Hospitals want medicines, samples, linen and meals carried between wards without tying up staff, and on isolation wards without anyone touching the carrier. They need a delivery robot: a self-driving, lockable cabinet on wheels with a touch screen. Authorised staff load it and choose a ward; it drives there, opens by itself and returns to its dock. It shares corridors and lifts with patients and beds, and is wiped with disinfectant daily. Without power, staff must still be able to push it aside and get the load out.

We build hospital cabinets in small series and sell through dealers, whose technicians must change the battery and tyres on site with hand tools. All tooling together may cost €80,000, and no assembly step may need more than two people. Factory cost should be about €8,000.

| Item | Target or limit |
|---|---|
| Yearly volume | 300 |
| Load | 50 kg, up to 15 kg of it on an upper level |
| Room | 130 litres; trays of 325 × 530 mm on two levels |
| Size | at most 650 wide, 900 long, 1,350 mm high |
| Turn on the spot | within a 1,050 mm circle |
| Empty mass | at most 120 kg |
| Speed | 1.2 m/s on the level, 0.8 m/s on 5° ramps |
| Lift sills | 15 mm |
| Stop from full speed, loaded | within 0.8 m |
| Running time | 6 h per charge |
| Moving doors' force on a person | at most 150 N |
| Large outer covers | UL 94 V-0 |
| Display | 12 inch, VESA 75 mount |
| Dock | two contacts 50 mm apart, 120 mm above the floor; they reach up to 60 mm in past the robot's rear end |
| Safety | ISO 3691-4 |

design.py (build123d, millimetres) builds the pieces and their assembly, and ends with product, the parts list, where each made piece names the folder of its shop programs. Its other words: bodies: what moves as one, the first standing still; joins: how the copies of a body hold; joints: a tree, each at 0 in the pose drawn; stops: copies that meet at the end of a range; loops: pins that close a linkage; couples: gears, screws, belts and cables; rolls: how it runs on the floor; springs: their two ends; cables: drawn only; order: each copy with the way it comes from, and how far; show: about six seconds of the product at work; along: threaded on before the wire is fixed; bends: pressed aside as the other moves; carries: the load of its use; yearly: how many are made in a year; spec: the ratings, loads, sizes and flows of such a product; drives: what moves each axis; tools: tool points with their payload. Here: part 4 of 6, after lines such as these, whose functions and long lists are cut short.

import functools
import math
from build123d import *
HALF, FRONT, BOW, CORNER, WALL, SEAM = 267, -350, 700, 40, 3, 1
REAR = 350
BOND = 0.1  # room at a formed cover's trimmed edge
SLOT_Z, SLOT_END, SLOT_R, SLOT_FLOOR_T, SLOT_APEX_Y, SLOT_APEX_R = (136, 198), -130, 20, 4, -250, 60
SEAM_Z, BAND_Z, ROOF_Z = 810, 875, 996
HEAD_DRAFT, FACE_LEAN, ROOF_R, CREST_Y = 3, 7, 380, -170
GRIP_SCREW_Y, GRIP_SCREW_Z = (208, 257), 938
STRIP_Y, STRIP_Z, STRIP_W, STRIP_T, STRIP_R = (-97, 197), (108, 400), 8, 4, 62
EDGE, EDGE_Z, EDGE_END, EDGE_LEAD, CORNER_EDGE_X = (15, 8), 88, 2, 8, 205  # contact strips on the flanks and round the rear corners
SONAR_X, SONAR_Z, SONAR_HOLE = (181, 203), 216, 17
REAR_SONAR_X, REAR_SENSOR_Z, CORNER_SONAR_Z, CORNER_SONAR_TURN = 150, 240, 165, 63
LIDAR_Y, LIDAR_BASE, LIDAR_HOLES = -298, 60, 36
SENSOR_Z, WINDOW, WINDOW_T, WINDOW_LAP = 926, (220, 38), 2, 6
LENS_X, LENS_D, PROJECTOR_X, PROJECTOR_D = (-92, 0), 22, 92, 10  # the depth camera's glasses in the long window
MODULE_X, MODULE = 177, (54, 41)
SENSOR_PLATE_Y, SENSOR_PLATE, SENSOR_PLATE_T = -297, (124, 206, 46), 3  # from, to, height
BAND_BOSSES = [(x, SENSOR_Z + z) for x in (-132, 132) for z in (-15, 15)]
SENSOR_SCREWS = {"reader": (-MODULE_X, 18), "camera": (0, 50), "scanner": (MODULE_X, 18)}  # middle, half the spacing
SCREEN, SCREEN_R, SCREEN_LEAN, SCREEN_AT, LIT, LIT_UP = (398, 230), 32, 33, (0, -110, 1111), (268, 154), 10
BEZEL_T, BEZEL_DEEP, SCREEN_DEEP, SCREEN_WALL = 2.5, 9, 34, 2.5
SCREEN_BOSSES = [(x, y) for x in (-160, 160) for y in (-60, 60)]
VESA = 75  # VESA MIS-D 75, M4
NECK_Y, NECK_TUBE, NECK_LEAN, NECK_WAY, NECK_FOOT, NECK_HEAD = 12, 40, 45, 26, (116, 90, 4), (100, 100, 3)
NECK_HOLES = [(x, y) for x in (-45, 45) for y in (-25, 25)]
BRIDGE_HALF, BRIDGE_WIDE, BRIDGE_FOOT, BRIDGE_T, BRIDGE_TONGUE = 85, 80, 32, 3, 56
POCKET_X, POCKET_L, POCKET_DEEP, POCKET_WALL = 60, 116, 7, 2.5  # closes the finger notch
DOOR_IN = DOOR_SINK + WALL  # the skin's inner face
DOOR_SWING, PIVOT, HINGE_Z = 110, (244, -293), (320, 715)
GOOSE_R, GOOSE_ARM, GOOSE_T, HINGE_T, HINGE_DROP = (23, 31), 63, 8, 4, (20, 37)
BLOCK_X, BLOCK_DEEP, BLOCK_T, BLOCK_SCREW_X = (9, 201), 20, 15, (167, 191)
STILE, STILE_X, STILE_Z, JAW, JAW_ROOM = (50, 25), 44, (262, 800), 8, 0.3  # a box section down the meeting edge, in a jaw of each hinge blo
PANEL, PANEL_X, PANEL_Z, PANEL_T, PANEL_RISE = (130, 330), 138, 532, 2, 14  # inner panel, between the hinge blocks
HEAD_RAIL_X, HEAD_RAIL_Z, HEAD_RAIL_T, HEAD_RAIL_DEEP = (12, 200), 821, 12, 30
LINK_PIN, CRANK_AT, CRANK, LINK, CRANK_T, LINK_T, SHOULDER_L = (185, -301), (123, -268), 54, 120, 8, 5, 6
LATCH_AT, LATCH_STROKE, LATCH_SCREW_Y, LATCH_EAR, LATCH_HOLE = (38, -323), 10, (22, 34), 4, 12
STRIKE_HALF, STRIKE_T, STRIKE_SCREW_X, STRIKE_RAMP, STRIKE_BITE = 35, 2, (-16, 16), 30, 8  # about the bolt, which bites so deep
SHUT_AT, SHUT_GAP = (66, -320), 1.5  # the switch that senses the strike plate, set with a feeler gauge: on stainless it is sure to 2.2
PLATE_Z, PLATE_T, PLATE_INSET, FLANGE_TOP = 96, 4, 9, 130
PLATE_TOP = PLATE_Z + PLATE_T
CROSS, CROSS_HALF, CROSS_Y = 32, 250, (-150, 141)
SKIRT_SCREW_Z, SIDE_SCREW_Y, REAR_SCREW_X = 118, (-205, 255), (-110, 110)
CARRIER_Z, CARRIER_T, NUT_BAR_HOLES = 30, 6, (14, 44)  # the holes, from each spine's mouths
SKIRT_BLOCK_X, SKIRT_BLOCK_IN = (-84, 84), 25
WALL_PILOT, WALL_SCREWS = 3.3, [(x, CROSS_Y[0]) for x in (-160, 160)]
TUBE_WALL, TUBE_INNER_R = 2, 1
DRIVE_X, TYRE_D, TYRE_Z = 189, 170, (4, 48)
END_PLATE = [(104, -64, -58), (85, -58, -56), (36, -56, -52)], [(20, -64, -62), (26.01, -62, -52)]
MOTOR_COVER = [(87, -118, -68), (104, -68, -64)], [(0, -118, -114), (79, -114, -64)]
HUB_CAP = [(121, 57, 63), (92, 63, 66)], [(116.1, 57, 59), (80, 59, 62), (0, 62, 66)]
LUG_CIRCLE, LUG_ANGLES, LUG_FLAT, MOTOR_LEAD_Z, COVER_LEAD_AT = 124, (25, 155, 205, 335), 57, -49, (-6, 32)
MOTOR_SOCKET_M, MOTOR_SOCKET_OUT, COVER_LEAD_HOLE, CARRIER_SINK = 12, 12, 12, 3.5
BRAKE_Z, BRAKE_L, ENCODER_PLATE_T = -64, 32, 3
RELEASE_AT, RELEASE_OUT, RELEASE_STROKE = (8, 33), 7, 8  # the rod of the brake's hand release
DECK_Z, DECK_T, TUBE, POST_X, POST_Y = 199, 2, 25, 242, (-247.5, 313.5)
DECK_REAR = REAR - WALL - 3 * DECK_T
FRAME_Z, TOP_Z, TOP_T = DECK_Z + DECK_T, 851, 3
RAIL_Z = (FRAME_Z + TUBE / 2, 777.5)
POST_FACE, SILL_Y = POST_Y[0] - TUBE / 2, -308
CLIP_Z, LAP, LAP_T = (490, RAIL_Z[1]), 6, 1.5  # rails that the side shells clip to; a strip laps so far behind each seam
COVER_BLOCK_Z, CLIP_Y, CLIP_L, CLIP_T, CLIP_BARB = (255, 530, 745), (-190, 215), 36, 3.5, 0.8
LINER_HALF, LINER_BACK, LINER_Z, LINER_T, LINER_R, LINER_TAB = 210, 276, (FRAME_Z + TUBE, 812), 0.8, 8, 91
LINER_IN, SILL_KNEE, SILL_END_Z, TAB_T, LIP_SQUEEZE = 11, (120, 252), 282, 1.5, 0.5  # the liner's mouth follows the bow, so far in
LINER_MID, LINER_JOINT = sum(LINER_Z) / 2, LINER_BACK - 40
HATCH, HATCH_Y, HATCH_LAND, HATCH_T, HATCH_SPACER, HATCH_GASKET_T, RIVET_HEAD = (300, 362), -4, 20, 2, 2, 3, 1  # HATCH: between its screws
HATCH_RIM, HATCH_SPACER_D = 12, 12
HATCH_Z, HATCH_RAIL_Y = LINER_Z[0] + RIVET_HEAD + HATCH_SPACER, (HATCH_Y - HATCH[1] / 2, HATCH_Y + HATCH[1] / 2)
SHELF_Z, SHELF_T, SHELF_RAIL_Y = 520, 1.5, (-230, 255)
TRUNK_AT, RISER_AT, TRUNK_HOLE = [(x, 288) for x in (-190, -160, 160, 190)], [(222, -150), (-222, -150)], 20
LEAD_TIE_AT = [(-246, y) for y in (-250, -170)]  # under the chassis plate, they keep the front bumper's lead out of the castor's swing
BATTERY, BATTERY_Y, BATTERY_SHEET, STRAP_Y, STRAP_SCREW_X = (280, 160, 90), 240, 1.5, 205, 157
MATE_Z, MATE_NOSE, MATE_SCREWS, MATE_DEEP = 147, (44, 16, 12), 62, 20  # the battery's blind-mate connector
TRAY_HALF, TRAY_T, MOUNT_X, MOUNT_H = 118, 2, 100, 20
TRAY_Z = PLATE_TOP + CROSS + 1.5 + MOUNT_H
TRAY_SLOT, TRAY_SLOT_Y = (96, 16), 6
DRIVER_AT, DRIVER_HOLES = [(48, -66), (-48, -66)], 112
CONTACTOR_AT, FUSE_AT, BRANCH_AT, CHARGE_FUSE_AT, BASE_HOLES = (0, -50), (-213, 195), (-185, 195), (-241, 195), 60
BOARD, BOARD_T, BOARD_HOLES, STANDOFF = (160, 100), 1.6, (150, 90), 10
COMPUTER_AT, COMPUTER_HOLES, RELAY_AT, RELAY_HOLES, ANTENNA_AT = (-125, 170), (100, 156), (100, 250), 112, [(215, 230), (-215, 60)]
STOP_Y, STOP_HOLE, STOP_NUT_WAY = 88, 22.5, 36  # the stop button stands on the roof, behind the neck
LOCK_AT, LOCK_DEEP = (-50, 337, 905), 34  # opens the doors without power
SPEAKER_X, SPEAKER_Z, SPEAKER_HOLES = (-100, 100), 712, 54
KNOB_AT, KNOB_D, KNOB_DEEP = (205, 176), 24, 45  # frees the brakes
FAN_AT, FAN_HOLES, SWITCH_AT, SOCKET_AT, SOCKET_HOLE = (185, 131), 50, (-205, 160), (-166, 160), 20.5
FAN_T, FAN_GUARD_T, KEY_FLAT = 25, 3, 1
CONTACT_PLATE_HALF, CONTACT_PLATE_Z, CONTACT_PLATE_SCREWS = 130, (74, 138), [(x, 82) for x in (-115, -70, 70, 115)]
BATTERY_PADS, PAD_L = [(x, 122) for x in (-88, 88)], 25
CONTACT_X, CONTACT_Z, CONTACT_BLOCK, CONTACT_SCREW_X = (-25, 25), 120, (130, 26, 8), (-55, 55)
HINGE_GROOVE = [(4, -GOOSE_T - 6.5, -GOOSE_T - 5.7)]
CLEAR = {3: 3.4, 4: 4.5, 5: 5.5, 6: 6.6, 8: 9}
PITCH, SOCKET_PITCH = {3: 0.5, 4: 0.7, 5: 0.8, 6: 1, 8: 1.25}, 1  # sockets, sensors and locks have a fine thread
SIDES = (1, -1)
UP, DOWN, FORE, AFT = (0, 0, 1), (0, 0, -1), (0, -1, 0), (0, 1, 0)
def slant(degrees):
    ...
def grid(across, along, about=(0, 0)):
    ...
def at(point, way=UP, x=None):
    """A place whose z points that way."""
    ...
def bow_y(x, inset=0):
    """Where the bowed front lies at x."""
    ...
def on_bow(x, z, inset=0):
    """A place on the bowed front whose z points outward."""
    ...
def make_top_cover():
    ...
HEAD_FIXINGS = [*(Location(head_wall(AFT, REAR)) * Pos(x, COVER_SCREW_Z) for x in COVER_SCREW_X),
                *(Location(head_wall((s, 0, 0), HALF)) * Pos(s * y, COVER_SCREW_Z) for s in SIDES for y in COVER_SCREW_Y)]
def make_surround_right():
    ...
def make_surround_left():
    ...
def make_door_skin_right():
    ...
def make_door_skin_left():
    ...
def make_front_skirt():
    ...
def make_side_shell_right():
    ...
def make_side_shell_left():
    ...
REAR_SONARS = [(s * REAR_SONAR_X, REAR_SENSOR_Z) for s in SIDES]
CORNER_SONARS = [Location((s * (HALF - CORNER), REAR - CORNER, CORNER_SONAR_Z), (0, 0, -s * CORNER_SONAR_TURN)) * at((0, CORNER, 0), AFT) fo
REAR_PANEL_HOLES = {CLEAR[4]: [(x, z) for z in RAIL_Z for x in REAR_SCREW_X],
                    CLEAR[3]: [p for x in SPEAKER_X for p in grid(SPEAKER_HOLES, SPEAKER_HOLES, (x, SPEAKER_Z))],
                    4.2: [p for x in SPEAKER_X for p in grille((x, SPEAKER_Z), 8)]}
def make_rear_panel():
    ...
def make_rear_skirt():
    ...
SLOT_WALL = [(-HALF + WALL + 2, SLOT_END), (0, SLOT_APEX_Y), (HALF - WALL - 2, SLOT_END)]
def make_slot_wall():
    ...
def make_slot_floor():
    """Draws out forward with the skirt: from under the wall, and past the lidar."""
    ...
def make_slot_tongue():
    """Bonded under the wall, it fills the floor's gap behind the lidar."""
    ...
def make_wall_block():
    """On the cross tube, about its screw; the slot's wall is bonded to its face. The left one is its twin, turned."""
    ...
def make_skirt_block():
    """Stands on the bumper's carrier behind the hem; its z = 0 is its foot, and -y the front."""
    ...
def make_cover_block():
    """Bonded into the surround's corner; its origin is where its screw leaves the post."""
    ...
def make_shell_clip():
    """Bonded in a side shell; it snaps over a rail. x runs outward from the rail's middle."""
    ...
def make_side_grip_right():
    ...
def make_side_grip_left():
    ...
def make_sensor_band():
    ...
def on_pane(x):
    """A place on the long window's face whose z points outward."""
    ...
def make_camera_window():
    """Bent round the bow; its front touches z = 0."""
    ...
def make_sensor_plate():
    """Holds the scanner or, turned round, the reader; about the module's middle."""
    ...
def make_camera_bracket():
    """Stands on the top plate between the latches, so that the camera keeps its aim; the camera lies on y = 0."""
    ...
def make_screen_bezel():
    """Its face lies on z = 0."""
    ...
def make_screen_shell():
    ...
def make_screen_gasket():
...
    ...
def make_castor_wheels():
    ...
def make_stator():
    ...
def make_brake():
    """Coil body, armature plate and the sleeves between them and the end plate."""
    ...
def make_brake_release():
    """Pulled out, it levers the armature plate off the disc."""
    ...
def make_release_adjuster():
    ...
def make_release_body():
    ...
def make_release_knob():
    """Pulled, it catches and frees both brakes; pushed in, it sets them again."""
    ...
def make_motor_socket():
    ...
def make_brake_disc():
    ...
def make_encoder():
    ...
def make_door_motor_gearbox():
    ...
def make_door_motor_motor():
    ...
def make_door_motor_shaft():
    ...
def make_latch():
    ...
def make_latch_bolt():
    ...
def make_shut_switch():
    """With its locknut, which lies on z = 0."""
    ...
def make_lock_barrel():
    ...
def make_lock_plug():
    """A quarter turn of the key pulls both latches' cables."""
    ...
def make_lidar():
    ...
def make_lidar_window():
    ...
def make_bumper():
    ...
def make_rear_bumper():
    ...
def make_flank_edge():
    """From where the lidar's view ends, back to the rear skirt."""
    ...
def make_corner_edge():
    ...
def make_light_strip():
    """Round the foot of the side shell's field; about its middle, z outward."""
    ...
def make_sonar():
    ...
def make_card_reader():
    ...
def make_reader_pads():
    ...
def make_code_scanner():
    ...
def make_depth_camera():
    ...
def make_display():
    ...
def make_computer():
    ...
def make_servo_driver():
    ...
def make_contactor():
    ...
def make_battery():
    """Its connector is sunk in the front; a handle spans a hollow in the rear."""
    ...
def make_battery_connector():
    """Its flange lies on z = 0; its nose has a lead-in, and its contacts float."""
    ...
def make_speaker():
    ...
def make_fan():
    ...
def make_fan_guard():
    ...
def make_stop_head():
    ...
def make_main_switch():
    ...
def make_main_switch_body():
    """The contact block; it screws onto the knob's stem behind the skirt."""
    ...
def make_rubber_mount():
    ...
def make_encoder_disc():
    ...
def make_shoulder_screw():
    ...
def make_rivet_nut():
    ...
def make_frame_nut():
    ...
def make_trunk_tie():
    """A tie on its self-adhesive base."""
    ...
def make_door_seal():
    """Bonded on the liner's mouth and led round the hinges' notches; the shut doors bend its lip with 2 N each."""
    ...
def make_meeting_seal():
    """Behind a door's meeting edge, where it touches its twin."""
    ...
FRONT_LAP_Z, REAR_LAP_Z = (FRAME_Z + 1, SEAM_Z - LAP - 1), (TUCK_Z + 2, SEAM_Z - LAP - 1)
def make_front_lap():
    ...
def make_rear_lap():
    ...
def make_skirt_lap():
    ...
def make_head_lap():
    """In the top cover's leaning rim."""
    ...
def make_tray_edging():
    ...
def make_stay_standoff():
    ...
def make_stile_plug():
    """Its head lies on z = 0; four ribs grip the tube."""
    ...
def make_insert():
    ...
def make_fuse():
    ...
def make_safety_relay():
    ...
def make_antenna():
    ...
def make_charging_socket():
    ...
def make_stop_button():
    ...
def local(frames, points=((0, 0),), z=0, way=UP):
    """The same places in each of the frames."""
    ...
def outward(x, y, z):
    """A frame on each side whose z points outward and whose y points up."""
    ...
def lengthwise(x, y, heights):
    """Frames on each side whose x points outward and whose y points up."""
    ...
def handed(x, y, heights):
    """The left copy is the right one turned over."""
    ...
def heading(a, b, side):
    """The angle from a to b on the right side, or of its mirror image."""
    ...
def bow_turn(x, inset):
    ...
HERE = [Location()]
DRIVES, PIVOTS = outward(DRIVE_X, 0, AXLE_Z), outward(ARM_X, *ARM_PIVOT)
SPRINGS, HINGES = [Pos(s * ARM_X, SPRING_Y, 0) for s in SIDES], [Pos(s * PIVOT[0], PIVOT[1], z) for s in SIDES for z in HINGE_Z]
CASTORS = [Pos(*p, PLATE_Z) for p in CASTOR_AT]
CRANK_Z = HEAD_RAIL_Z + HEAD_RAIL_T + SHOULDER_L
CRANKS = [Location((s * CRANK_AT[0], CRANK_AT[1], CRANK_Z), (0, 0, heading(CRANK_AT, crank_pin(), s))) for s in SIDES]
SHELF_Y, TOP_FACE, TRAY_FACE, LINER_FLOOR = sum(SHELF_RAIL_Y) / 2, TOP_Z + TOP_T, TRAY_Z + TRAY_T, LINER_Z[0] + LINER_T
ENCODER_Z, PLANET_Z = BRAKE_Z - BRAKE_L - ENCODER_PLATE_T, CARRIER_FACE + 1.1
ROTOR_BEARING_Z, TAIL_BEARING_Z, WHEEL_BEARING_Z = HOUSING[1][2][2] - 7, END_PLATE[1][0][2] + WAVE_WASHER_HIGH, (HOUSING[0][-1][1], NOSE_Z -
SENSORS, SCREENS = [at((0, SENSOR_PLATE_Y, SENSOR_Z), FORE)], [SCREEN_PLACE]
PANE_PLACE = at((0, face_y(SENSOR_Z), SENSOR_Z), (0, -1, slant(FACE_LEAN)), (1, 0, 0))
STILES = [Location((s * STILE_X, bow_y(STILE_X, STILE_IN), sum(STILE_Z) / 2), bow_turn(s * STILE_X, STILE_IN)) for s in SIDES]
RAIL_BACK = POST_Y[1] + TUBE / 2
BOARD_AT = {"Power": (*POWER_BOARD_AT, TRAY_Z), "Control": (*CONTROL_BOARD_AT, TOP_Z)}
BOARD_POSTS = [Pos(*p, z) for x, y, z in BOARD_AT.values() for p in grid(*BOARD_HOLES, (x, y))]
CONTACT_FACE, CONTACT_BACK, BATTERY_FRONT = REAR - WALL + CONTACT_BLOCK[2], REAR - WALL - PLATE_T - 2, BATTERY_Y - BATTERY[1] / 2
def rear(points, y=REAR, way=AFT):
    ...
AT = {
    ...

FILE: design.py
    "Motor cover screw": local(DRIVES, COVER_SCREWS, MOTOR_COVER[0][1][1], DOWN),
    "Motor socket": local(DRIVES, [(0, HOUSING_R)], MOTOR_LEAD_Z, AFT),
    "Wave washer": local(DRIVES, z=END_PLATE[1][0][2]),
    "Brake release": local(DRIVES, [RELEASE_AT], BRAKE_Z),
    "Release adjuster": local(DRIVES, [RELEASE_AT], MOTOR_COVER[0][0][1], DOWN),
    "Release body": rear([KNOB_AT], DECK_REAR + 2 * DECK_T),
    "Release nut": rear([KNOB_AT], DECK_REAR + DECK_T, FORE),
    "Rim screw": local(DRIVES, RIM_SCREWS, RIM_FACE),
    "Cover lead sleeve": local(DRIVES, [COVER_LEAD_AT], MOTOR_COVER[1][0][2], DOWN),
    "Hub seal": local(DRIVES, z=TYRE_Z[0]),
    "Wheel bearing inner ring": [drive * Pos(0, 0, z) for drive in DRIVES for z in WHEEL_BEARING_Z],
    "Carrier dowel": local(DRIVES, [DOWEL_AT], NOSE_Z - 5.5),
    "Carrier screw": local(DRIVES, CARRIER_BOLTS, CARRIER_FACE - CARRIER_SINK),
    "Planet pin": local(DRIVES, PLANET_AT, CARRIER_FACE),
    "Planet": local(DRIVES, PLANET_AT, PLANET_Z),
    "Hub cap screw": local(DRIVES, CAP_SCREWS, HUB_CAP[0][0][2]),
    "Deck spacer": local(HERE, SPACER_AT, PLATE_TOP),
    "Spacer screw": local(HERE, SPACER_AT, PLATE_Z, DOWN),
    "Deck": [Pos(0, 0, DECK_Z)],
    "Frame screw": local(HERE, SPACER_AT, FRAME_Z + TUBE_WALL),
    "Front post": [Pos(s * POST_X, POST_Y[0], POST_MID) for s in SIDES],
    "Rear post": [Pos(s * POST_X, POST_Y[1], POST_MID) for s in SIDES],

    "Lower rail": [at((s * POST_X, RAIL_MID, RAIL_Z[0]), FORE) for s in SIDES],
    "Upper rail": [at((s * POST_X, RAIL_MID, z), FORE) for s in SIDES for z in CLIP_Z],
    "Cross rail": [at((0, y, RAIL_Z[0]), (1, 0, 0)) for y in (POST_Y[0], *HATCH_RAIL_Y, POST_Y[1])] + [at((0, POST_Y[1], RAIL_Z[1]), (1, 0, 0))],
    "Hatch rail": [at((s * HATCH[0] / 2, HATCH_Y, RAIL_Z[0]), FORE) for s in SIDES] + [at((0, SILL_Y, RAIL_Z[0]), (1, 0, 0))],
    "Frame nut": local(HERE, HATCH_SCREWS, LINER_Z[0]) + rear(REAR_PANEL_HOLES[CLEAR[4]], RAIL_BACK),
    "Head nut": local(HERE, HEAD_SCREWS, TOP_Z, DOWN),
    "Top cover nut": local(HEAD_FIXINGS, z=-WALL - TOP_T, way=DOWN),
    "Bridge nut": local(HERE, BRIDGE_NUTS, TOP_Z, DOWN),
    "Neck nut": local([Pos(0, NECK_Y, 0)], NECK_HOLES, ROOF_Z - WALL - BRIDGE_T, DOWN),
    "Trunk tie": rear([(x, RAIL_Z[1]) for x, _ in TRUNK_AT], RAIL_BACK - TUBE, FORE) + [at((*p, PLATE_Z), DOWN) for p in LEAD_TIE_AT],
    "Top plate": [Pos(0, 0, TOP_Z)],
    "Deck grommet": local(HERE, TRUNK_AT, DECK_Z),
    "Top grommet": local(HERE, TRUNK_AT + RISER_AT, TOP_Z) + [Pos(0, NECK_Y, ROOF_Z - WALL - BRIDGE_T)],
    "Liner wrap": [Pos(0, 0, LINER_Z[0])],
    "Liner roof": [Pos(0, 0, LINER_Z[1])],
    "Liner side": [at((x, 0, LINER_MID), (1, 0, 0)) for x in (LINER_HALF, -LINER_HALF - LINER_T)],
    "Liner tab screw": rear([(s * POST_X, z) for s in SIDES for z in TAB_SCREW_Z], POST_FACE + TUBE_WALL),
    "Liner tab nut": rear([(s * POST_X, z) for s in SIDES for z in TAB_SCREW_Z], POST_FACE - TAB_T, FORE),
    "Liner tab": handed(POST_X, POST_FACE, TAB_SCREW_Z),
    "Floor hatch": [Pos(0, HATCH_Y, HATCH_Z)],
    "Hatch gasket": [Pos(0, HATCH_Y, HATCH_Z)],
    "Hatch spacer": local(HERE, HATCH_SCREWS, HATCH_Z, DOWN),
    "Hatch screw": local(HERE, HATCH_SCREWS, HATCH_Z + HATCH_T),
    "Shelf rail": lengthwise(LINER_HALF, [SHELF_Y], [SHELF_Z]),
    "Shelf": [Pos(0, SHELF_Y, SHELF_Z)],
    "Meeting seal": handed(0, bow_y(8, DOOR_IN), [(LINER_Z[1] + SILL_KNEE[1]) / 2]),
    "Bracket screw": rear([(s * POST_X, z) for s in SIDES for z in BRACKET_SCREW_Z], POST_FACE + TUBE_WALL),
    "Bracket washer": rear([(s * POST_X, z) for s in SIDES for z in BRACKET_SCREW_Z], POST_FACE - HINGE_T, FORE),
    "Bracket nut": rear([(s * POST_X, z) for s in SIDES for z in BRACKET_SCREW_Z], POST_FACE - HINGE_T - 1, FORE),
    "Hinge bracket right": HINGES[:2],
    "Hinge bracket left": HINGES[2:],
    "Door stop": [Pos(s * (PIVOT[0] + DOOR_STOP_AT[0]), PIVOT[1] + DOOR_STOP_AT[1], z) for s in SIDES for z in HINGE_Z],
    "Strike plate": [Location((s * LATCH_AT[0], LATCH_AT[1], STRIKE_TOP - STRIKE_T), (0, 0, s * STRIKE_PLACE.orientation.Z)) for s in SIDES],
    "Strike screw": local(HERE, sided(STRIKE_SCREWS), STRIKE_TOP),
    "Finger pocket": [Location((s * POCKET_X, bow_y(POCKET_X, DOOR_IN), HEAD_RAIL_Z + HEAD_RAIL_T), bow_turn(s * POCKET_X, DOOR_IN)) for s in SIDES],
    "Bolt sleeve": local(HERE, sided([LATCH_AT]), TOP_Z),
    "Shut switch": local(HERE, sided([SHUT_AT]), TOP_FACE),
    "Lock bracket": [Pos(*LOCK_AT[:2], TOP_FACE)],
    "Lock barrel": [at(LOCK_AT, AFT)],
    "Lock nut": [at((LOCK_AT[0], LOCK_AT[1] - TOP_T, LOCK_AT[2]), FORE)],
    "Hinge leaf": handed(*PIVOT, LEAF_Z),
    "Hinge block": handed(*PIVOT, [z + 1 - BLOCK_T / 2 for z in HINGE_Z]),
    "Door stile": STILES,
    "Stile plug": [stile * at((0, 0, end * (STILE_Z[1] - STILE_Z[0]) / 2), (0, 0, end)) for stile in STILES for end in SIDES],
    "Hinge pin": local(HINGES, z=1 + GOOSE_T),
    "Hinge clip": local(HINGES, z=1 + GOOSE_T + HINGE_GROOVE[0][1] + 0.05),
    "Leaf screw": [Pos(s * (PIVOT[0] + x), PIVOT[1] + y, z + 1 + GOOSE_T) for s in SIDES for z in HINGE_Z for x, y in BLOCK_SCREWS],
    "Head rail": handed(*PIVOT, [HEAD_RAIL_Z + HEAD_RAIL_T / 2]),
    "Door panel": [on_bow(s * PANEL_X, PANEL_Z, DOOR_IN) * Rot(0, 180, 0) for s in SIDES],
    "Door motor": local(HERE, sided([CRANK_AT]), TOP_FACE, DOWN),
    "Door motor shaft": [crank * at((0, 0, TOP_FACE - CRANK_Z), DOWN, (-1, 0, 0)) for crank in CRANKS],
    "Door motor screw": local(HERE, DOOR_MOTOR_SCREWS, TOP_Z, DOWN),
    "Crank set screw": [crank * at((-9, 0, CRANK_T / 2), (-1, 0, 0)) for crank in CRANKS],
    "Crank pin": local(CRANKS, [(CRANK, 0)], way=DOWN),
    "Door link": [Location((s * crank_pin()[0], crank_pin()[1], CRANK_Z - (SHOULDER_L + LINK_T) / 2), (0, 0, heading(crank_pin(), LINK_PIN, s))) for s in SIDES],
    "Link pin": local(HERE, sided([LINK_PIN]), HEAD_RAIL_Z + HEAD_RAIL_T),
    "Latch": local(HERE, sided([LATCH_AT]), TOP_FACE),
    "Latch screw": local(HERE, LATCH_SCREWS, TOP_FACE + LATCH_EAR),
    "Battery tray": [Pos(0, BATTERY_Y, PLATE_TOP)],
    "Battery": [Pos(0, BATTERY_Y, PLATE_TOP + BATTERY_SHEET)],
    "Battery strap": [Pos(0, STRAP_Y, PLATE_TOP + BATTERY_SHEET)],
    "Strap screw": local(HERE, sided([(STRAP_SCREW_X, STRAP_Y)]), PLATE_TOP + 2 * BATTERY_SHEET),
    "Contactor": [Pos(*CONTACTOR_AT, PLATE_TOP)],
    "Fuse": [Pos(*FUSE_AT, PLATE_TOP)],
    "Branch fuse": [Pos(*BRANCH_AT, PLATE_TOP)],
    "Charge fuse": [Pos(*CHARGE_FUSE_AT, PLATE_TOP)],
    "Battery connector": rear([(0, MATE_Z)], BATTERY_FRONT - BATTERY_SHEET),
    "Connector screw": rear([(s * MATE_SCREWS / 2, MATE_Z) for s in SIDES], BATTERY_FRONT),
    "Switchgear screw": local(HERE, BASE_SCREWS, PLATE_TOP + 3),
    "Rivet nut": local(HERE, MOUNT_AT, PLATE_TOP + CROSS),
    "Rubber mount": local(HERE, MOUNT_AT, TRAY_Z - MOUNT_H),
    "Electronics tray": [Pos(0, 0, TRAY_Z)],
    "Tray edging": [Pos(0, TRAY_SLOT_Y, TRAY_Z)],
    "Tray screw": local(HERE, MOUNT_AT, TRAY_FACE),
    "Servo driver": local(HERE, DRIVER_AT, TRAY_FACE),
    "Driver nut": local(HERE, DRIVER_SCREWS, TRAY_Z, DOWN),
    "Driver screw": local(HERE, DRIVER_SCREWS, TRAY_FACE + 3),
    **{f"{name} board": [Pos(x, y, z + STANDOFF)] for name, (x, y, z) in BOARD_AT.items()},
    "Board screw": local(BOARD_POSTS, z=STANDOFF + BOARD_T),
    "Computer": local(HERE, [COMPUTER_AT], TOP_FACE),
    "Safety relay": local(HERE, [RELAY_AT], TOP_FACE),
    "Head screw": local(HERE, HEAD_SCREWS, TOP_FACE + 3),
    "Antenna": local(HERE, ANTENNA_AT, TOP_FACE),
    "Lidar": [Pos(0, LIDAR_Y, PLATE_TOP)],
    "Lidar window": [Pos(0, LIDAR_Y, SLOT_Z[0] + 6.5)],
    "Lidar screw": local(HERE, LIDAR_SCREWS, PLATE_Z, DOWN),
    "Contact plate": [at((0, REAR - WALL, 0), FORE)],
    "Contact plate screw": rear(CONTACT_PLATE_SCREWS, REAR - WALL),
    "Battery pad": rear(BATTERY_PADS, REAR - WALL - PLATE_T, FORE),
    "Contact block": rear([(0, CONTACT_Z)], REAR - WALL),
    "Contact block screw": rear([(x, CONTACT_Z) for x in CONTACT_SCREW_X], CONTACT_FACE - 3),
    "Dock contact": rear([(x, CONTACT_Z) for x in CONTACT_X], CONTACT_FACE),
    "Contact nut": [place for y in (CONTACT_BACK, CONTACT_BACK - 7.6) for place in rear([(x, CONTACT_Z) for x in CONTACT_X], y, FORE)],  # the lug lies between two nuts
    "Ring terminal": [at((x, CONTACT_BACK - 5.2, CONTACT_Z), FORE, UP) for x in CONTACT_X],
    "Contact washer": rear([(x, CONTACT_Z) for x in CONTACT_X], CONTACT_BACK - 6, FORE),
    "Slot floor": [Pos(0, 0, SLOT_Z[0] - SLOT_FLOOR_T)],
    "Slot wall": [Pos(0, 0, SLOT_Z[0])],
    "Slot tongue": [Pos(0, 0, SLOT_Z[0] - SLOT_FLOOR_T)],
    "Wall block": [Location((x, y, PLATE_TOP + CROSS), (0, 0, math.copysign(heading(*SLOT_WALL[1:], 1), x))) for x, y in WALL_SCREWS],
    "Wall screw": local(HERE, WALL_SCREWS, PLATE_TOP + CROSS + 6),
    "Skirt block": [Location((x, bow_y(x, SKIRT_BLOCK_IN), CARRIER_Z + CARRIER_T), bow_turn(x, SKIRT_BLOCK_IN)) for x in SKIRT_BLOCK_X],
    "Skirt insert": local(HERE, [(x, bow_y(x, SKIRT_BLOCK_IN)) for x in SKIRT_BLOCK_X], CARRIER_Z + CARRIER_T, DOWN),
    "Skirt screw": local(HERE, [(x, bow_y(x, SKIRT_BLOCK_IN)) for x in SKIRT_BLOCK_X], CARRIER_Z, DOWN),
    "Cover block": handed(POST_X, POST_FACE, COVER_BLOCK_Z),
    "Surround screw": rear([(s * POST_X, z) for s in SIDES for z in COVER_BLOCK_Z], POST_FACE + TUBE_WALL),
    "Sonar": [on_bow(s * x, SONAR_Z) for s in SIDES for x in SONAR_X],
    "Rear sonar": rear(REAR_SONARS) + [place * Pos(0, 0, -1.2) for place in CORNER_SONARS],
    "Dock finder": rear([(0, REAR_SENSOR_Z)]),
    "Shell clip": lengthwise(POST_X, CLIP_Y, CLIP_Z),
    "Front lap": handed(0, 0, [sum(FRONT_LAP_Z) / 2]),
    "Rear lap": handed(0, 0, [sum(REAR_LAP_Z) / 2]),
    "Light strip": outward(HALF, sum(STRIP_Y) / 2, STRIP_Z[0]),
    "Flank edge": handed(0, 0, [EDGE_Z]),
    "Corner edge": handed(0, 0, [EDGE_Z]),
    "Side screw": [at((s * (HALF + BOND), y, SKIRT_SCREW_Z), (s, 0, 0)) for s in SIDES for y in SIDE_SCREW_Y],
    "Rear screw": rear([(x, SKIRT_SCREW_Z) for x in REAR_SCREW_X]),
    "Panel spacer": rear(REAR_PANEL_HOLES[CLEAR[4]], RAIL_BACK + RIVET_HEAD),
    "Panel screw": rear(REAR_PANEL_HOLES[CLEAR[4]]),
    "Speaker": rear([(x, SPEAKER_Z) for x in SPEAKER_X], REAR - WALL),
    "Speaker screw": rear(REAR_PANEL_HOLES[CLEAR[3]]),
    "Fan": rear([FAN_AT], REAR - WALL),
    "Fan guard": rear([FAN_AT], REAR - WALL - FAN_T),
    "Fan screw": rear(grid(FAN_HOLES, FAN_HOLES, FAN_AT)) + rear(grid(FAN_HOLES, FAN_HOLES, FAN_AT), REAR - WALL - FAN_T - FAN_GUARD_T, FORE),
    "Main switch": rear([SWITCH_AT]),
    "Main switch body": rear([SWITCH_AT], REAR - WALL, FORE),
    "Charging socket": rear([SOCKET_AT]),
    "Charging socket nut": rear([SOCKET_AT], REAR - WALL, FORE),
    "Camera window": [PANE_PLACE],
    "Lens glass": [PANE_PLACE * on_pane(x) for x in LENS_X],
    "Projector glass": [PANE_PLACE * on_pane(PROJECTOR_X)],
    "Sensor plate screw": local(SENSORS, [(x, z - SENSOR_Z) for x, z in BAND_BOSSES], -SENSOR_PLATE_T, DOWN),
    "Card reader": local(SENSORS, [(-MODULE_X, 0)]),
    "Code scanner": local(SENSORS, [(MODULE_X, 0)]),
    "Sensor plate": [SENSORS[0] * Location((s * MODULE_X, 0, 0), (0, 0, 90 - 90 * s)) for s in SIDES],
    "Camera bracket": [Pos(0, SENSOR_PLATE_Y, TOP_FACE)],
    "Sensor screw": local(SENSORS, [(x + s * half, 0) for x, half in SENSOR_SCREWS.values() for s in SIDES], -SENSOR_PLATE_T, DOWN),
    "Stop button": [Pos(0, STOP_Y, ROOF_Z)],
    "Stop button nut": [at((0, STOP_Y, ROOF_Z - WALL), DOWN)],
    "Top cover screw": HEAD_FIXINGS,
    "Grip screw": [at((s * (HALF - WALL - (GRIP_SCREW_Z + 4 - SEAM_Z) * slant(HEAD_DRAFT)), y, GRIP_SCREW_Z), (-s, 0, 0)) for s in SIDES for y in GRIP_SCREW_Y],
    "Neck bridge": [Pos(0, NECK_Y, TOP_FACE)],
    "Bridge screw": local([Pos(0, NECK_Y, 0)], BRIDGE_SCREWS, TOP_FACE + BRIDGE_T),
    "Neck foot": [Pos(0, NECK_Y, ROOF_Z)],
    "Neck tube": [NECK_PLACE],
    "Neck head": local(SCREENS, z=-SCREEN_DEEP - NECK_HEAD[2]),
    "Neck screw": local([Pos(NECK_BASE)], NECK_HOLES),
    "VESA screw": local(SCREENS, grid(VESA, VESA), -SCREEN_DEEP - NECK_HEAD[2], DOWN),
    "Screen gasket": local(SCREENS, [(0, LIT_UP)], -BEZEL_T),
    "Bezel screw": local(SCREENS, SCREEN_BOSSES, -SCREEN_DEEP, DOWN),
}
for places, names in (
        (HERE, ("Bumper", "Rear bumper", "Head lap", "Skirt lap", "Liner sill", "Door seal", "Front skirt", "Rear skirt", "Rear panel", "Top cover", "Sensor band",
                *(f"{name} {side}" for name in ("Door skin", "Surround", "Side shell", "Side grip") for side in ("right", "left")))),
        (DRIVES, ("Motor housing", "Stator", "Sun shaft", "Rotor hub", "End plate", "Motor cover", "Planet carrier", "Wheel hub", "Bearing sleeve", "Wheel rim", "Tyre", "Ring gear", "Hub cap")),
        (PIVOTS, ("Pivot fork", "Pivot boss", "Pivot pin")), (CASTORS, ("Castor plate", "Castor hood")), (HINGES, ("Hinge bush",)),
        (CRANKS, ("Door crank",)), (SENSORS, ("Depth camera",)), (SCREENS, ("Screen shell", "Screen bezel", "Display")), (BOARD_POSTS, ("Standoff",))):
    AT.update(dict.fromkeys(names, places))
for name, like in {"Rotor bearing outer ring": "Rotor bearing inner ring", "Tail bearing outer ring": "Tail bearing inner ring", "Wheel bearing outer ring": "Wheel bearing inner ring",
                   "Brake disc": "Brake", "Encoder disc": "Encoder", "Planet shim": "Planet pin", "Needle bearing": "Planet", "Latch bolt": "Latch", "Door gearbox": "Door motor",
                   "Release knob": "Release body", "Terminal sleeve": "Ring terminal", "Lock plug": "Lock barrel", "Reader pads": "Card reader", "Stop button head": "Stop button"}.items():
    AT[name] = AT[like]


def placed(piece, name):
    return [place * piece for place in AT[name]]


if __name__ == "__main__":
    assembly = Compound(children=[
        *placed(make_chassis_plate(), "Chassis plate"),  # Chassis plate
        *placed(make_spine_tube(), "Spine tube"),  # Spine tube
        *placed(make_cross_tube(), "Cross tube"),  # Cross tube
        *placed(make_pivot_fork(), "Pivot fork"),  # Pivot fork
        *placed(make_spring_tower(), "Spring tower"),  # Spring tower
        *placed(make_castor_plate(), "Castor plate"),  # Castor plate
        *placed(make_castor_hood(), "Castor hood"),  # Castor hood
        *placed(make_castor_wheels(), "Castor wheels"),  # Castor wheels
        *placed(screw("ISO4762", 6, 16), "Castor bolt"),  # Castor bolt
        *placed(nut(6, 7), "Castor nut"),  # Castor nut
        *placed(make_bumper_carrier(), "Bumper carrier"),  # Bumper carrier
        *placed(make_bumper(), "Bumper"),  # Bumper
        *placed(make_rear_carrier(), "Rear carrier"),  # Rear carrier
        *placed(make_rear_bumper(), "Rear bumper"),  # Rear bumper
        *placed(screw("ISO7380", 5, 16), "Bumper screw"),  # Bumper screw
        *placed(make_nut_bar(), "Nut bar"),  # Nut bar
        *placed(make_stay_standoff(), "Bumper stay"),  # Bumper stay
        *placed(screw("ISO7380", 6, 16), "Stay screw"),  # Stay screw
        *placed(make_swing_arm(), "Swing arm"),  # Swing arm
        *placed(make_pivot_boss(), "Pivot boss"),  # Pivot boss
        *placed(make_spring_seat(), "Spring seat"),  # Spring seat
        *placed(bush(12, 14, 15, 20), "Pivot bush"),  # Pivot bush
        *placed(make_pivot_pin(), "Pivot pin"),  # Pivot pin
        *placed(clip(11.5, 15.5, 1, 3.3), "Pivot circlip"),  # Pivot circlip
        *placed(make_spring(), "Spring"),  # Spring
        *placed(make_spring_guide(), "Spring guide"),  # Spring guide
        *placed(make_bump_stop(), "Bump stop"),  # Bump stop
        *placed(screw("ISO4017", 8, 160), "Droop bolt"),  # Droop bolt
        *placed(ring(16, 8.4, 1.6), "Droop washer"),  # Droop washer
        *placed(nut(8, 9.2), "Droop nut"),  # Droop nut
        *placed(make_motor_housing(), "Motor housing"),  # Motor housing
        *placed(screw("ISO4762", 8, 20), "Lug screw"),  # Lug screw
        *placed(make_stator(), "Stator"),  # Stator
        *placed(ring(61.8, 51, 23), "Rotor"),  # Rotor
        *placed(make_rotor_hub(), "Rotor hub"),  # Rotor hub
        *placed(make_sun_shaft(), "Sun shaft"),  # Sun shaft
        *placed(ring(23.8, 20, 7), "Rotor bearing inner ring"),  # Rotor bearing inner ring
        *placed(ring(32, 24.3, 7), "Rotor bearing outer ring"),  # Rotor bearing outer ring
        *placed(ring(15.1, 10, 8), "Tail bearing inner ring"),  # Tail bearing inner ring
        *placed(ring(26, 15.7, 8), "Tail bearing outer ring"),  # Tail bearing outer ring
        *placed(make_wave_washer(), "Wave washer"),  # Wave washer
        *placed(make_end_plate(), "End plate"),  # End plate
        *placed(make_key(), "Brake key"),  # Brake key
        *placed(make_brake(), "Brake"),  # Brake
        *placed(make_brake_disc(), "Brake disc"),  # Brake disc
        *placed(make_brake_release(), "Brake release"),  # Brake release
        *placed(screw("ISO4762", 4, 40), "Brake screw"),  # Brake screw
        *placed(make_encoder_plate(), "Encoder plate"),  # Encoder plate
        *placed(make_encoder(), "Encoder"),  # Encoder
        *placed(make_encoder_disc(), "Encoder disc"),  # Encoder disc
        *placed(screw("ISO4762", 3, 5), "Encoder screw"),  # Encoder screw
        *placed(make_motor_cover(), "Motor cover"),  # Motor cover
        *placed(screw("ISO4762", 4, 20), "Motor cover screw"),  # Motor cover screw
        *placed(make_motor_socket(), "Motor socket"),  # Motor socket
        *placed(ring(COVER_LEAD_HOLE - 0.1, 9, 5), "Cover lead sleeve"),  # Cover lead sleeve
        *placed(make_release_adjuster(), "Release adjuster"),  # Release adjuster
        *placed(make_wheel_hub(), "Wheel hub"),  # Wheel hub
        *placed(make_bearing_sleeve(), "Bearing sleeve"),  # Bearing sleeve
        *placed(make_wheel_rim(), "Wheel rim"),  # Wheel rim
        *placed(screw("ISO4762", 4, 12), "Rim screw"),  # Rim screw
        *placed(make_tyre(), "Tyre"),  # Tyre
        *placed(ring(80, 60, 8), "Hub seal"),  # Hub seal
        *placed(ring(55.25, 50, 7), "Wheel bearing inner ring"),  # Wheel bearing inner ring
        *placed(ring(65, 55.85, 7), "Wheel bearing outer ring"),  # Wheel bearing outer ring
        *placed(make_planet_carrier(), "Planet carrier"),  # Planet carrier
        *placed(stack((4, 0, 10)), "Carrier dowel"),  # Carrier dowel
        *placed(screw("ISO4762", 4, 12), "Carrier screw"),  # Carrier screw
        *placed(make_planet_pin(), "Planet pin"),  # Planet pin
        *placed(ring(14, 8, 1), "Planet shim"),  # Planet shim
        *placed(make_planet(), "Planet"),  # Planet
        *placed(ring(12, 8, 10), "Needle bearing"),  # Needle bearing
        *placed(make_ring_gear(), "Ring gear"),  # Ring gear
        *placed(make_hub_cap(), "Hub cap"),  # Hub cap
        *placed(screw("ISO7380", 4, 25), "Hub cap screw"),  # Hub cap screw
        *placed(make_deck_spacer(), "Deck spacer"),  # Deck spacer
        *placed(screw("ISO4762", 8, 20), "Spacer screw"),  # Spacer screw
        *placed(make_deck(), "Deck"),  # Deck
        *placed(make_release_body(), "Release body"),  # Release body
        *placed(make_release_knob(), "Release knob"),  # Release knob
        *placed(nut(16, 4, 19), "Release nut"),  # Release nut
        *placed(screw("ISO4762", 8, 20), "Frame screw"),  # Frame screw
        *placed(make_front_post(), "Front post"),  # Front post
        *placed(make_rear_post(), "Rear post"),  # Rear post
        *placed(make_lower_rail(), "Lower rail"),  # Lower rail
        *placed(make_upper_rail(), "Upper rail"),  # Upper rail
        *placed(make_cross_rail(), "Cross rail"),  # Cross rail
        *placed(make_hatch_rail(), "Hatch rail"),  # Hatch rail
        *placed(make_frame_nut(), "Frame nut"),  # Frame nut
        *placed(clinch(4), "Head nut"),  # Head nut
        *placed(clinch(4), "Top cover nut"),  # Top cover nut
        *placed(clinch(6), "Bridge nut"),  # Bridge nut
        *placed(clinch(6), "Neck nut"),  # Neck nut
        *placed(make_trunk_tie(), "Trunk tie"),  # Trunk tie
        *placed(make_top_plate(), "Top plate"),  # Top plate
        *placed(grommet(DECK_T), "Deck grommet"),  # Deck grommet
        *placed(grommet(TOP_T), "Top grommet"),  # Top grommet
        *placed(make_liner_wrap(), "Liner wrap"),  # Liner wrap
        *placed(make_liner_roof(), "Liner roof"),  # Liner roof
        *placed(make_liner_side(), "Liner side"),  # Liner side
        *placed(make_liner_sill(), "Liner sill"),  # Liner sill
        *placed(make_liner_tab(), "Liner tab"),  # Liner tab
        *placed(make_shelf_rail(), "Shelf rail"),  # Shelf rail
        *placed(make_shelf(), "Shelf"),  # Shelf
        *placed(screw("ISO4762", 4, 10), "Liner tab screw"),  # Liner tab screw
        *placed(nut(4, 5), "Liner tab nut"),  # Liner tab nut
        *placed(make_floor_hatch(), "Floor hatch"),  # Floor hatch
        *placed(make_hatch_gasket(), "Hatch gasket"),  # Hatch gasket
        *placed(ring(HATCH_SPACER_D, 4.3, HATCH_SPACER), "Hatch spacer"),  # Hatch spacer
        *placed(screw("ISO7380", 4, 16), "Hatch screw"),  # Hatch screw
        *placed(make_door_seal(), "Door seal"),  # Door seal
        *placed(make_hinge_bracket_right(), "Hinge bracket right"),  # Hinge bracket right
        *placed(make_hinge_bracket_left(), "Hinge bracket left"),  # Hinge bracket left
        *placed(screw("ISO4762", 4, 6), "Door stop"),  # Door stop
        *placed(bush(5, 7, 5, 11), "Hinge bush"),  # Hinge bush
        *placed(screw("ISO4762", 5, 16), "Bracket screw"),  # Bracket screw
        *placed(ring(10, 5.3, 1), "Bracket washer"),  # Bracket washer
        *placed(nut(5, 6.2), "Bracket nut"),  # Bracket nut
        *placed(make_door_skin_right(), "Door skin right"),  # Door skin right
        *placed(make_door_skin_left(), "Door skin left"),  # Door skin left
        *placed(make_door_panel(), "Door panel"),  # Door panel
        *placed(make_hinge_block(), "Hinge block"),  # Hinge block
        *placed(make_door_stile(), "Door stile"),  # Door stile
        *placed(make_stile_plug(), "Stile plug"),  # Stile plug
        *placed(make_hinge_leaf(), "Hinge leaf"),  # Hinge leaf
        *placed(screw("ISO4762", 5, 16), "Leaf screw"),  # Leaf screw
        *placed(make_hinge_pin(), "Hinge pin"),  # Hinge pin
        *placed(clip(4, 9, 0.7, 3.3), "Hinge clip"),  # Hinge clip
        *placed(make_head_rail(), "Head rail"),  # Head rail
        *placed(make_finger_pocket(), "Finger pocket"),  # Finger pocket
        *placed(make_strike_plate(), "Strike plate"),  # Strike plate
        *placed(screw("ISO7380", 4, 10), "Strike screw"),  # Strike screw
        *placed(make_meeting_seal(), "Meeting seal"),  # Meeting seal
        *placed(make_door_motor_gearbox(), "Door gearbox"),  # Door gearbox
        *placed(make_door_motor_motor(), "Door motor"),  # Door motor
        *placed(make_door_motor_shaft(), "Door motor shaft"),  # Door motor shaft

        *placed(screw("ISO7380", 3, 8), "Door motor screw"),  # Door motor screw
        *placed(make_door_crank(), "Door crank"),  # Door crank
        *placed(stack((4, -6, 0)), "Crank set screw"),  # Crank set screw
        *placed(make_door_link(), "Door link"),  # Door link
        *placed(make_shoulder_screw(), "Crank pin"),  # Crank pin
        *placed(make_shoulder_screw(), "Link pin"),  # Link pin
        *placed(make_latch(), "Latch"),  # Latch
        *placed(make_latch_bolt(), "Latch bolt"),  # Latch bolt
        *placed(screw("ISO4762", 3, 8), "Latch screw"),  # Latch screw
        *placed(make_shut_switch(), "Shut switch"),  # Shut switch
        *placed(make_lock_bracket(), "Lock bracket"),  # Lock bracket
        *placed(make_bolt_sleeve(), "Bolt sleeve"),  # Bolt sleeve
        *placed(make_lock_barrel(), "Lock barrel"),  # Lock barrel
        *placed(make_lock_plug(), "Lock plug"),  # Lock plug
        *placed(nut(16, 4, 19), "Lock nut"),  # Lock nut
        *placed(make_battery_tray(), "Battery tray"),  # Battery tray
        *placed(make_battery_connector(), "Battery connector"),  # Battery connector
        *placed(screw("ISO7380", 4, 8), "Connector screw"),  # Connector screw
        *placed(make_battery(), "Battery"),  # Battery
        *placed(make_battery_strap(), "Battery strap"),  # Battery strap
        *placed(screw("ISO4762", 4, 8), "Strap screw"),  # Strap screw
        *placed(make_contactor(), "Contactor"),  # Contactor
        *placed(make_fuse(), "Fuse"),  # Fuse
        *placed(make_fuse(), "Branch fuse"),  # Branch fuse
        *placed(make_fuse(), "Charge fuse"),  # Charge fuse
        *placed(screw("ISO4762", 4, 8), "Switchgear screw"),  # Switchgear screw
        *placed(make_rivet_nut(), "Rivet nut"),  # Rivet nut
        *placed(make_rubber_mount(), "Rubber mount"),  # Rubber mount
        *placed(make_electronics_tray(), "Electronics tray"),  # Electronics tray
        *placed(make_tray_edging(), "Tray edging"),  # Tray edging
        *placed(screw("ISO7380", 6, 8), "Tray screw"),  # Tray screw
        *placed(make_servo_driver(), "Servo driver"),  # Servo driver
        *placed(clinch(4), "Driver nut"),  # Driver nut
        *placed(screw("ISO4762", 4, 8), "Driver screw"),  # Driver screw
        *placed(ring(4.2, 3, STANDOFF), "Standoff"),  # Standoff
        *placed(make_power_board(), "Power board"),  # Power board
        *placed(make_control_board(), "Control board"),  # Control board
        *placed(screw("ISO4762", 3, 6), "Board screw"),  # Board screw
        *placed(make_computer(), "Computer"),  # Computer
        *placed(make_safety_relay(), "Safety relay"),  # Safety relay
        *placed(screw("ISO4762", 4, 8), "Head screw"),  # Head screw
        *placed(make_antenna(), "Antenna"),  # Antenna
        *placed(make_lidar(), "Lidar"),  # Lidar
        *placed(make_lidar_window(), "Lidar window"),  # Lidar window
        *placed(screw("ISO4762", 4, 12), "Lidar screw"),  # Lidar screw
        *placed(make_contact_plate(), "Contact plate"),  # Contact plate
        *placed(screw("ISO7380", 4, 10), "Contact plate screw"),  # Contact plate screw
        *placed(stack((20, 0, PAD_L)), "Battery pad"),  # Battery pad
        *placed(make_contact_block(), "Contact block"),  # Contact block
        *placed(screw("ISO7380", 4, 10), "Contact block screw"),  # Contact block screw
        *placed(make_dock_contact(), "Dock contact"),  # Dock contact
        *placed(nut(6, 5.2), "Contact nut"),  # Contact nut
        *placed(make_ring_terminal_terminal(), "Ring terminal"),  # Ring terminal
        *placed(make_ring_terminal_sleeve(), "Terminal sleeve"),  # Terminal sleeve
        *placed(ring(11.8, 6.1, 1.6), "Contact washer"),  # Contact washer
        *placed(make_front_skirt(), "Front skirt"),  # Front skirt
        *placed(make_slot_floor(), "Slot floor"),  # Slot floor
        *placed(make_slot_wall(), "Slot wall"),  # Slot wall
        *placed(make_slot_tongue(), "Slot tongue"),  # Slot tongue
        *placed(make_wall_block(), "Wall block"),  # Wall block
        *placed(screw("TAPPING", 4.2, 13), "Wall screw"),  # Wall screw
        *placed(make_skirt_block(), "Skirt block"),  # Skirt block
        *placed(make_insert(), "Skirt insert"),  # Skirt insert
        *placed(screw("ISO7380", 4, 12), "Skirt screw"),  # Skirt screw
        *placed(make_surround_right(), "Surround right"),  # Surround right
        *placed(make_surround_left(), "Surround left"),  # Surround left
        *placed(make_cover_block(), "Cover block"),  # Cover block
        *placed(screw("ISO4762", 4, 12), "Surround screw"),  # Surround screw
        *placed(make_sonar(), "Sonar"),  # Sonar
        *placed(make_side_shell_right(), "Side shell right"),  # Side shell right
        *placed(make_side_shell_left(), "Side shell left"),  # Side shell left
        *placed(make_shell_clip(), "Shell clip"),  # Shell clip
        *placed(make_front_lap(), "Front lap"),  # Front lap
        *placed(make_rear_lap(), "Rear lap"),  # Rear lap
        *placed(make_skirt_lap(), "Skirt lap"),  # Skirt lap
        *placed(make_head_lap(), "Head lap"),  # Head lap
        *placed(make_light_strip(), "Light strip"),  # Light strip
        *placed(make_flank_edge(), "Flank edge"),  # Flank edge
        *placed(make_corner_edge(), "Corner edge"),  # Corner edge
        *placed(screw("ISO7380", 4, 8), "Side screw"),  # Side screw
        *placed(make_rear_skirt(), "Rear skirt"),  # Rear skirt
        *placed(make_rear_panel(), "Rear panel"),  # Rear panel
        *placed(make_sonar(), "Rear sonar"),  # Rear sonar
        *placed(make_sonar(), "Dock finder"),  # Dock finder
        *placed(screw("ISO7380", 4, 8), "Rear screw"),  # Rear screw
        *placed(ring(8, 4.3, REAR - WALL - RAIL_BACK - RIVET_HEAD), "Panel spacer"),  # Panel spacer
        *placed(screw("ISO7380", 4, 35), "Panel screw"),  # Panel screw
        *placed(make_speaker(), "Speaker"),  # Speaker
        *placed(screw("ISO7380", 3, 8), "Speaker screw"),  # Speaker screw
        *placed(make_fan(), "Fan"),  # Fan
        *placed(make_fan_guard(), "Fan guard"),  # Fan guard
        *placed(screw("ISO7380", 4, 12), "Fan screw"),  # Fan screw
        *placed(make_main_switch(), "Main switch"),  # Main switch
        *placed(make_main_switch_body(), "Main switch body"),  # Main switch body
        *placed(make_charging_socket(), "Charging socket"),  # Charging socket
        *placed(nut(20, 4, 23), "Charging socket nut"),  # Charging socket nut
        *placed(make_top_cover(), "Top cover"),  # Top cover
        *placed(screw("ISO7380", 4, 8), "Top cover screw"),  # Top cover screw
        *placed(make_side_grip_right(), "Side grip right"),  # Side grip right
        *placed(make_side_grip_left(), "Side grip left"),  # Side grip left
        *placed(screw("TAPPING", 4.2, 13), "Grip screw"),  # Grip screw
        *placed(make_stop_button(), "Stop button"),  # Stop button
        *placed(make_stop_head(), "Stop button head"),  # Stop button head
        *placed(nut(22, 6, 27), "Stop button nut"),  # Stop button nut
        *placed(make_sensor_band(), "Sensor band"),  # Sensor band
        *placed(make_camera_window(), "Camera window"),  # Camera window
        *placed(stack((LENS_D, -WINDOW_T, 0)), "Lens glass"),  # Lens glass
        *placed(stack((PROJECTOR_D, -WINDOW_T, 0)), "Projector glass"),  # Projector glass
        *placed(make_sensor_plate(), "Sensor plate"),  # Sensor plate
        *placed(screw("TAPPING", 4.2, 13), "Sensor plate screw"),  # Sensor plate screw
        *placed(make_camera_bracket(), "Camera bracket"),  # Camera bracket
        *placed(make_depth_camera(), "Depth camera"),  # Depth camera
        *placed(make_card_reader(), "Card reader"),  # Card reader
        *placed(make_reader_pads(), "Reader pads"),  # Reader pads
        *placed(make_code_scanner(), "Code scanner"),  # Code scanner
        *placed(screw("ISO4762", 3, 8), "Sensor screw"),  # Sensor screw
        *placed(make_neck_bridge(), "Neck bridge"),  # Neck bridge
        *placed(screw("ISO4762", 6, 10), "Bridge screw"),  # Bridge screw
        *placed(make_neck_foot(), "Neck foot"),  # Neck foot
        *placed(make_neck_tube(), "Neck tube"),  # Neck tube
        *placed(make_neck_head(), "Neck head"),  # Neck head
        *placed(screw("ISO7380", 6, 16), "Neck screw"),  # Neck screw
        *placed(make_screen_shell(), "Screen shell"),  # Screen shell
        *placed(make_display(), "Display"),  # Display
        *placed(screw("ISO7380", 4, 12), "VESA screw"),  # VESA screw
        *placed(make_screen_gasket(), "Screen gasket"),  # Screen gasket
        *placed(make_screen_bezel(), "Screen bezel"),  # Screen bezel
        *placed(screw("TAPPING", 4.2, 13), "Bezel screw"),  # Bezel screw
    ])


# ---------------------------------------------------------------- the product
def each(*names):
    return [f"{name}-{k + 1}" for name in names for k in range(len(AT[name]))]


def share(k, parts, *names):
    """The copies that belong to the k-th of so many like groups."""
    return [copy for name in names for copy in each(name)[k * len(AT[name]) // parts:(k + 1) * len(AT[name]) // parts]]


def on(side, *names):
    return share(side, 2, *names)


def pairs(how, a, b):
    """Joins each copy of the more numerous piece to its own of the other."""
    count = max(len(AT[a]), len(AT[b]))
    return [[each(a)[k * len(AT[a]) // count], each(b)[k * len(AT[b]) // count], how] for k in range(count)]


def made(material, finish, *names, **more):
    return {name: {"folder": name.lower().replace(" ", "_"), "material": material, "finish": finish, **more} for name in names}


def standard(size, *names, **more):
    return {name: {"bought": size, **more} for name in names}


def unit(what, material, finish, grams, *threads, **more):
    return {"bought": what, "material": material, "finish": finish, "grams": grams, **({"threads": list(threads)} if threads else {}), **more}


def thread(male, d, z0, z1, points=((0, 0),), pitch=None):
    return [{"male": male, "d": d, "pitch": pitch or PITCH[d], "from": [*p, z0], "to": [*p, z1]} for p in points]


def sensor_threads(name):
    return thread(False, 3, 0, 7, [(s * SENSOR_SCREWS[name][1], 0) for s in SIDES])


WHITE, DARK = "#e6e4de plastic", "#34363a plastic"
MOTOR = "frameless torque motor 85 x 23, bore 51, 2.4 N m at 13.1 A, Hall sensors"
BRAKE = "spring-applied brake 2 N m, 24 V 15 W, bore 10, 76 x 32, with hand release for a pull cable, 20 N"
RELEASE = "locking pull knob M16 with two Bowden cables and a switch, stroke 8"
ENCODER = "incremental kit encoder 38, 1024 lines, bore 8, 5 V"
WHEEL_BEARING = "thin section bearing 50 x 65 x 7, radial, clearance C3, 6.1 kN"
CASTOR = "hospital swivel castor with twin wheels of 75, 96 high, hood 20 above the floor, holes 46 square, 75 kg"
DOOR_MOTOR = "planetary gear motor 36 mm, 24 V, 60 rpm, 3 N m, encoder"
LATCH = "solenoid bolt 24 V 8 W, stroke 10, spring return, with bolt switch and cable override"
LOCK = "key cylinder M16 with two Bowden cables, quarter turn, spring return"
LIDAR = "2D safety lidar 270 degrees, 25 m, 24 V 5 W, Ethernet, two safety outputs (OSSD), switched fields"
READER = "RFID card reader module 13.56 MHz, 5 V, USB"
STOP = "emergency stop mushroom button 40, for a 22 mm hole, latching, two break contacts"
SWITCH = "rotary battery main switch 22 mm, 48 V 50 A"
SOCKET = "circular charging socket GX20, 3 poles, 10 A"
TERMINAL = "crimp ring terminal M6, blue, 1.5-2.5 mm2"

PIECES = {
    **made("mild steel S235", "black paint", "Chassis plate", "Spine tube", "Nut bar", "Cross tube", "Pivot fork", "Spring tower", "Swing arm", "Pivot boss", "Spring seat"),
    **made("mild steel S235", "grey paint", "Deck", "Front post", "Rear post", "Lower rail", "Upper rail", "Cross rail", "Hatch rail", "Top plate", "Lock bracket", "Bolt sleeve", "Neck bridge"),
    **made("mild steel S235", "#e6e4de paint", "Neck foot", "Neck tube", "Neck head"),
    **made("mild steel S235", "zinc steel", "Battery tray", "Battery strap", "Contact plate", "Door crank", "Door link"),
    **made("steel C45", "steel", "End plate", "Planet carrier", "Rotor hub", "Pivot pin"),
    **made("alloy steel 42CrMo4", "steel", "Sun shaft", "Planet", "Ring gear"),
    **made("bearing steel 100Cr6", "steel", "Planet pin"),
    **made("spring steel", "blackened steel", "Spring"),
    **made("stainless steel 304", "stainless steel", "Liner wrap", "Liner roof", "Liner side", "Liner sill", "Liner tab", "Shelf rail", "Shelf", "Floor hatch",
           "Hinge bracket right", "Hinge bracket left", "Hinge leaf", "Hinge pin", "Strike plate"),
    **made("aluminium 6061-T6", "aluminium", "Motor housing", "Motor cover", "Wheel hub", "Bearing sleeve", "Wheel rim", "Hub cap", "Spring guide", "Deck spacer", "Encoder plate", "Hinge block", "Door stile", "Head rail", "Cover block"),
    **made("aluminium 5052-H32", "aluminium", "Electronics tray", "Sensor plate", "Camera bracket"),
    **made("aluminium 5052-H32", "black paint", "Bumper carrier", "Rear carrier"),
    **made("copper", "nickel", "Dock contact"),
    **made("ABS V0", WHITE, "Top cover", "Door skin right", "Door skin left", "Door panel", "Surround right", "Surround left", "Side shell right", "Side shell left",
           "Front skirt", "Rear skirt", "Rear panel", "Slot floor", "Slot wall", "Slot tongue", "Screen shell"),
    **made("ABS V0", DARK, "Sensor band", "Screen bezel"),
    **made("PC-ABS", WHITE, "Side grip right", "Side grip left", "Shell clip"),
    **made("PA12", "grey plastic", "Skirt block", "Wall block", "Contact block", "Finger pocket"),
    **made("acrylic", "#0b0c0e plastic", "Camera window"),
    **made("rubber", "#4a4a4c rubber", "Tyre"),
    **made("rubber", "black rubber", "Bump stop"),
    **made("foam", "black foam", "Screen gasket", "Hatch gasket"),
    **made("FR4", "green", "Power board", "Control board"),
    # Screws without a locknut in drives, suspension, door gear and frame are set with threadlocker, and the ring gears' faces with a liquid gasket; no join says so
    **standard("ISO4762 M3x5", "Encoder screw"), **standard("ISO4762 M3x6", "Board screw"), **standard("ISO4762 M3x8", "Sensor screw", "Latch screw"),
    **standard("ISO4762 M4x8", "Switchgear screw", "Driver screw", "Head screw", "Strap screw"), **standard("ISO4762 M4x10", "Liner tab screw"),
    **standard("ISO4762 M4x12", "Lidar screw", "Surround screw", "Carrier screw", "Rim screw"), **standard("ISO4762 M4x20", "Motor cover screw"), **standard("ISO4762 M4x40", "Brake screw"),
    **standard("ISO4762 M4x6", "Door stop"), **standard("ISO4762 M5x16", "Leaf screw", "Bracket screw"), **standard("ISO7089 M5", "Bracket washer"),
    **standard("ISO4762 M6x10", "Bridge screw"), **standard("ISO4762 M6x16", "Castor bolt"),
    **standard("ISO4762 M8x20", "Lug screw", "Spacer screw", "Frame screw"), **standard("ISO4017 M8x160", "Droop bolt"),
    **standard("ISO7380 M3x8", "Speaker screw", "Door motor screw"), **standard("ISO7380 M4x8", "Side screw", "Rear screw", "Top cover screw", "Connector screw"),
    **standard("ISO7380 M4x10", "Contact block screw", "Contact plate screw", "Strike screw"), **standard("ISO7380 M4x12", "Skirt screw", "Fan screw", "VESA screw"),
    **standard("ISO7380 M4x16", "Hatch screw"), **standard("ISO7380 M4x25", "Hub cap screw"), **standard("ISO7380 M4x35", "Panel screw"),
    **standard("ISO7380 M5x16", "Bumper screw"), **standard("ISO7380 M6x8", "Tray screw"), **standard("ISO7380 M6x16", "Neck screw", "Stay screw"),
    **standard("TAPPING 4.2x13", "Sensor plate screw", "Bezel screw", "Wall screw", "Grip screw"), **standard("ISO4026 M4x6", "Crank set screw"), **standard("ISO2338 4x10", "Carrier dowel"),
    **standard("ISO10511 M4", "Liner tab nut"), **standard("ISO7040 M5", "Bracket nut"), **standard("ISO7040 M6", "Castor nut"), **standard("ISO7040 M8", "Droop nut"),
    **standard("ISO4032 M6", "Contact nut"), **standard("ISO7089 M8", "Droop washer"), **standard("DIN6799 4", "Hinge clip"), **standard("INSERT M4x8", "Skirt insert"),
    **standard("CLINCH M4", "Driver nut", "Head nut", "Top cover nut"), **standard("CLINCH M6", "Bridge nut", "Neck nut"), **standard(f"STANDOFF M3x{STANDOFF}", "Standoff"),
    **standard("BEARING 6804", "Rotor bearing inner ring", "Rotor bearing outer ring"), **standard("BEARING 6000", "Tail bearing inner ring", "Tail bearing outer ring"),
    "Wheel bearing inner ring": unit(WHEEL_BEARING, "bearing steel", "steel", 21),
    "Wheel bearing outer ring": unit(WHEEL_BEARING, "bearing steel", "steel", 30),
    "Needle bearing": unit("needle roller bearing HK 0810", "bearing steel", "steel", 3),
    "Planet shim": unit("shim ring 8 x 14 x 1, steel, DIN 988", "steel", "steel", 0.8),
    "Hub seal": unit("radial lip seal DIN 3760, shaft 60, bore 80, 8 wide, NBR", "rubber NBR", "black rubber", 24),
    "Pivot bush": unit("flanged plain bush 12 x 14 x 15, flange 20, plastic", "acetal (POM)", "grey plastic", 1),
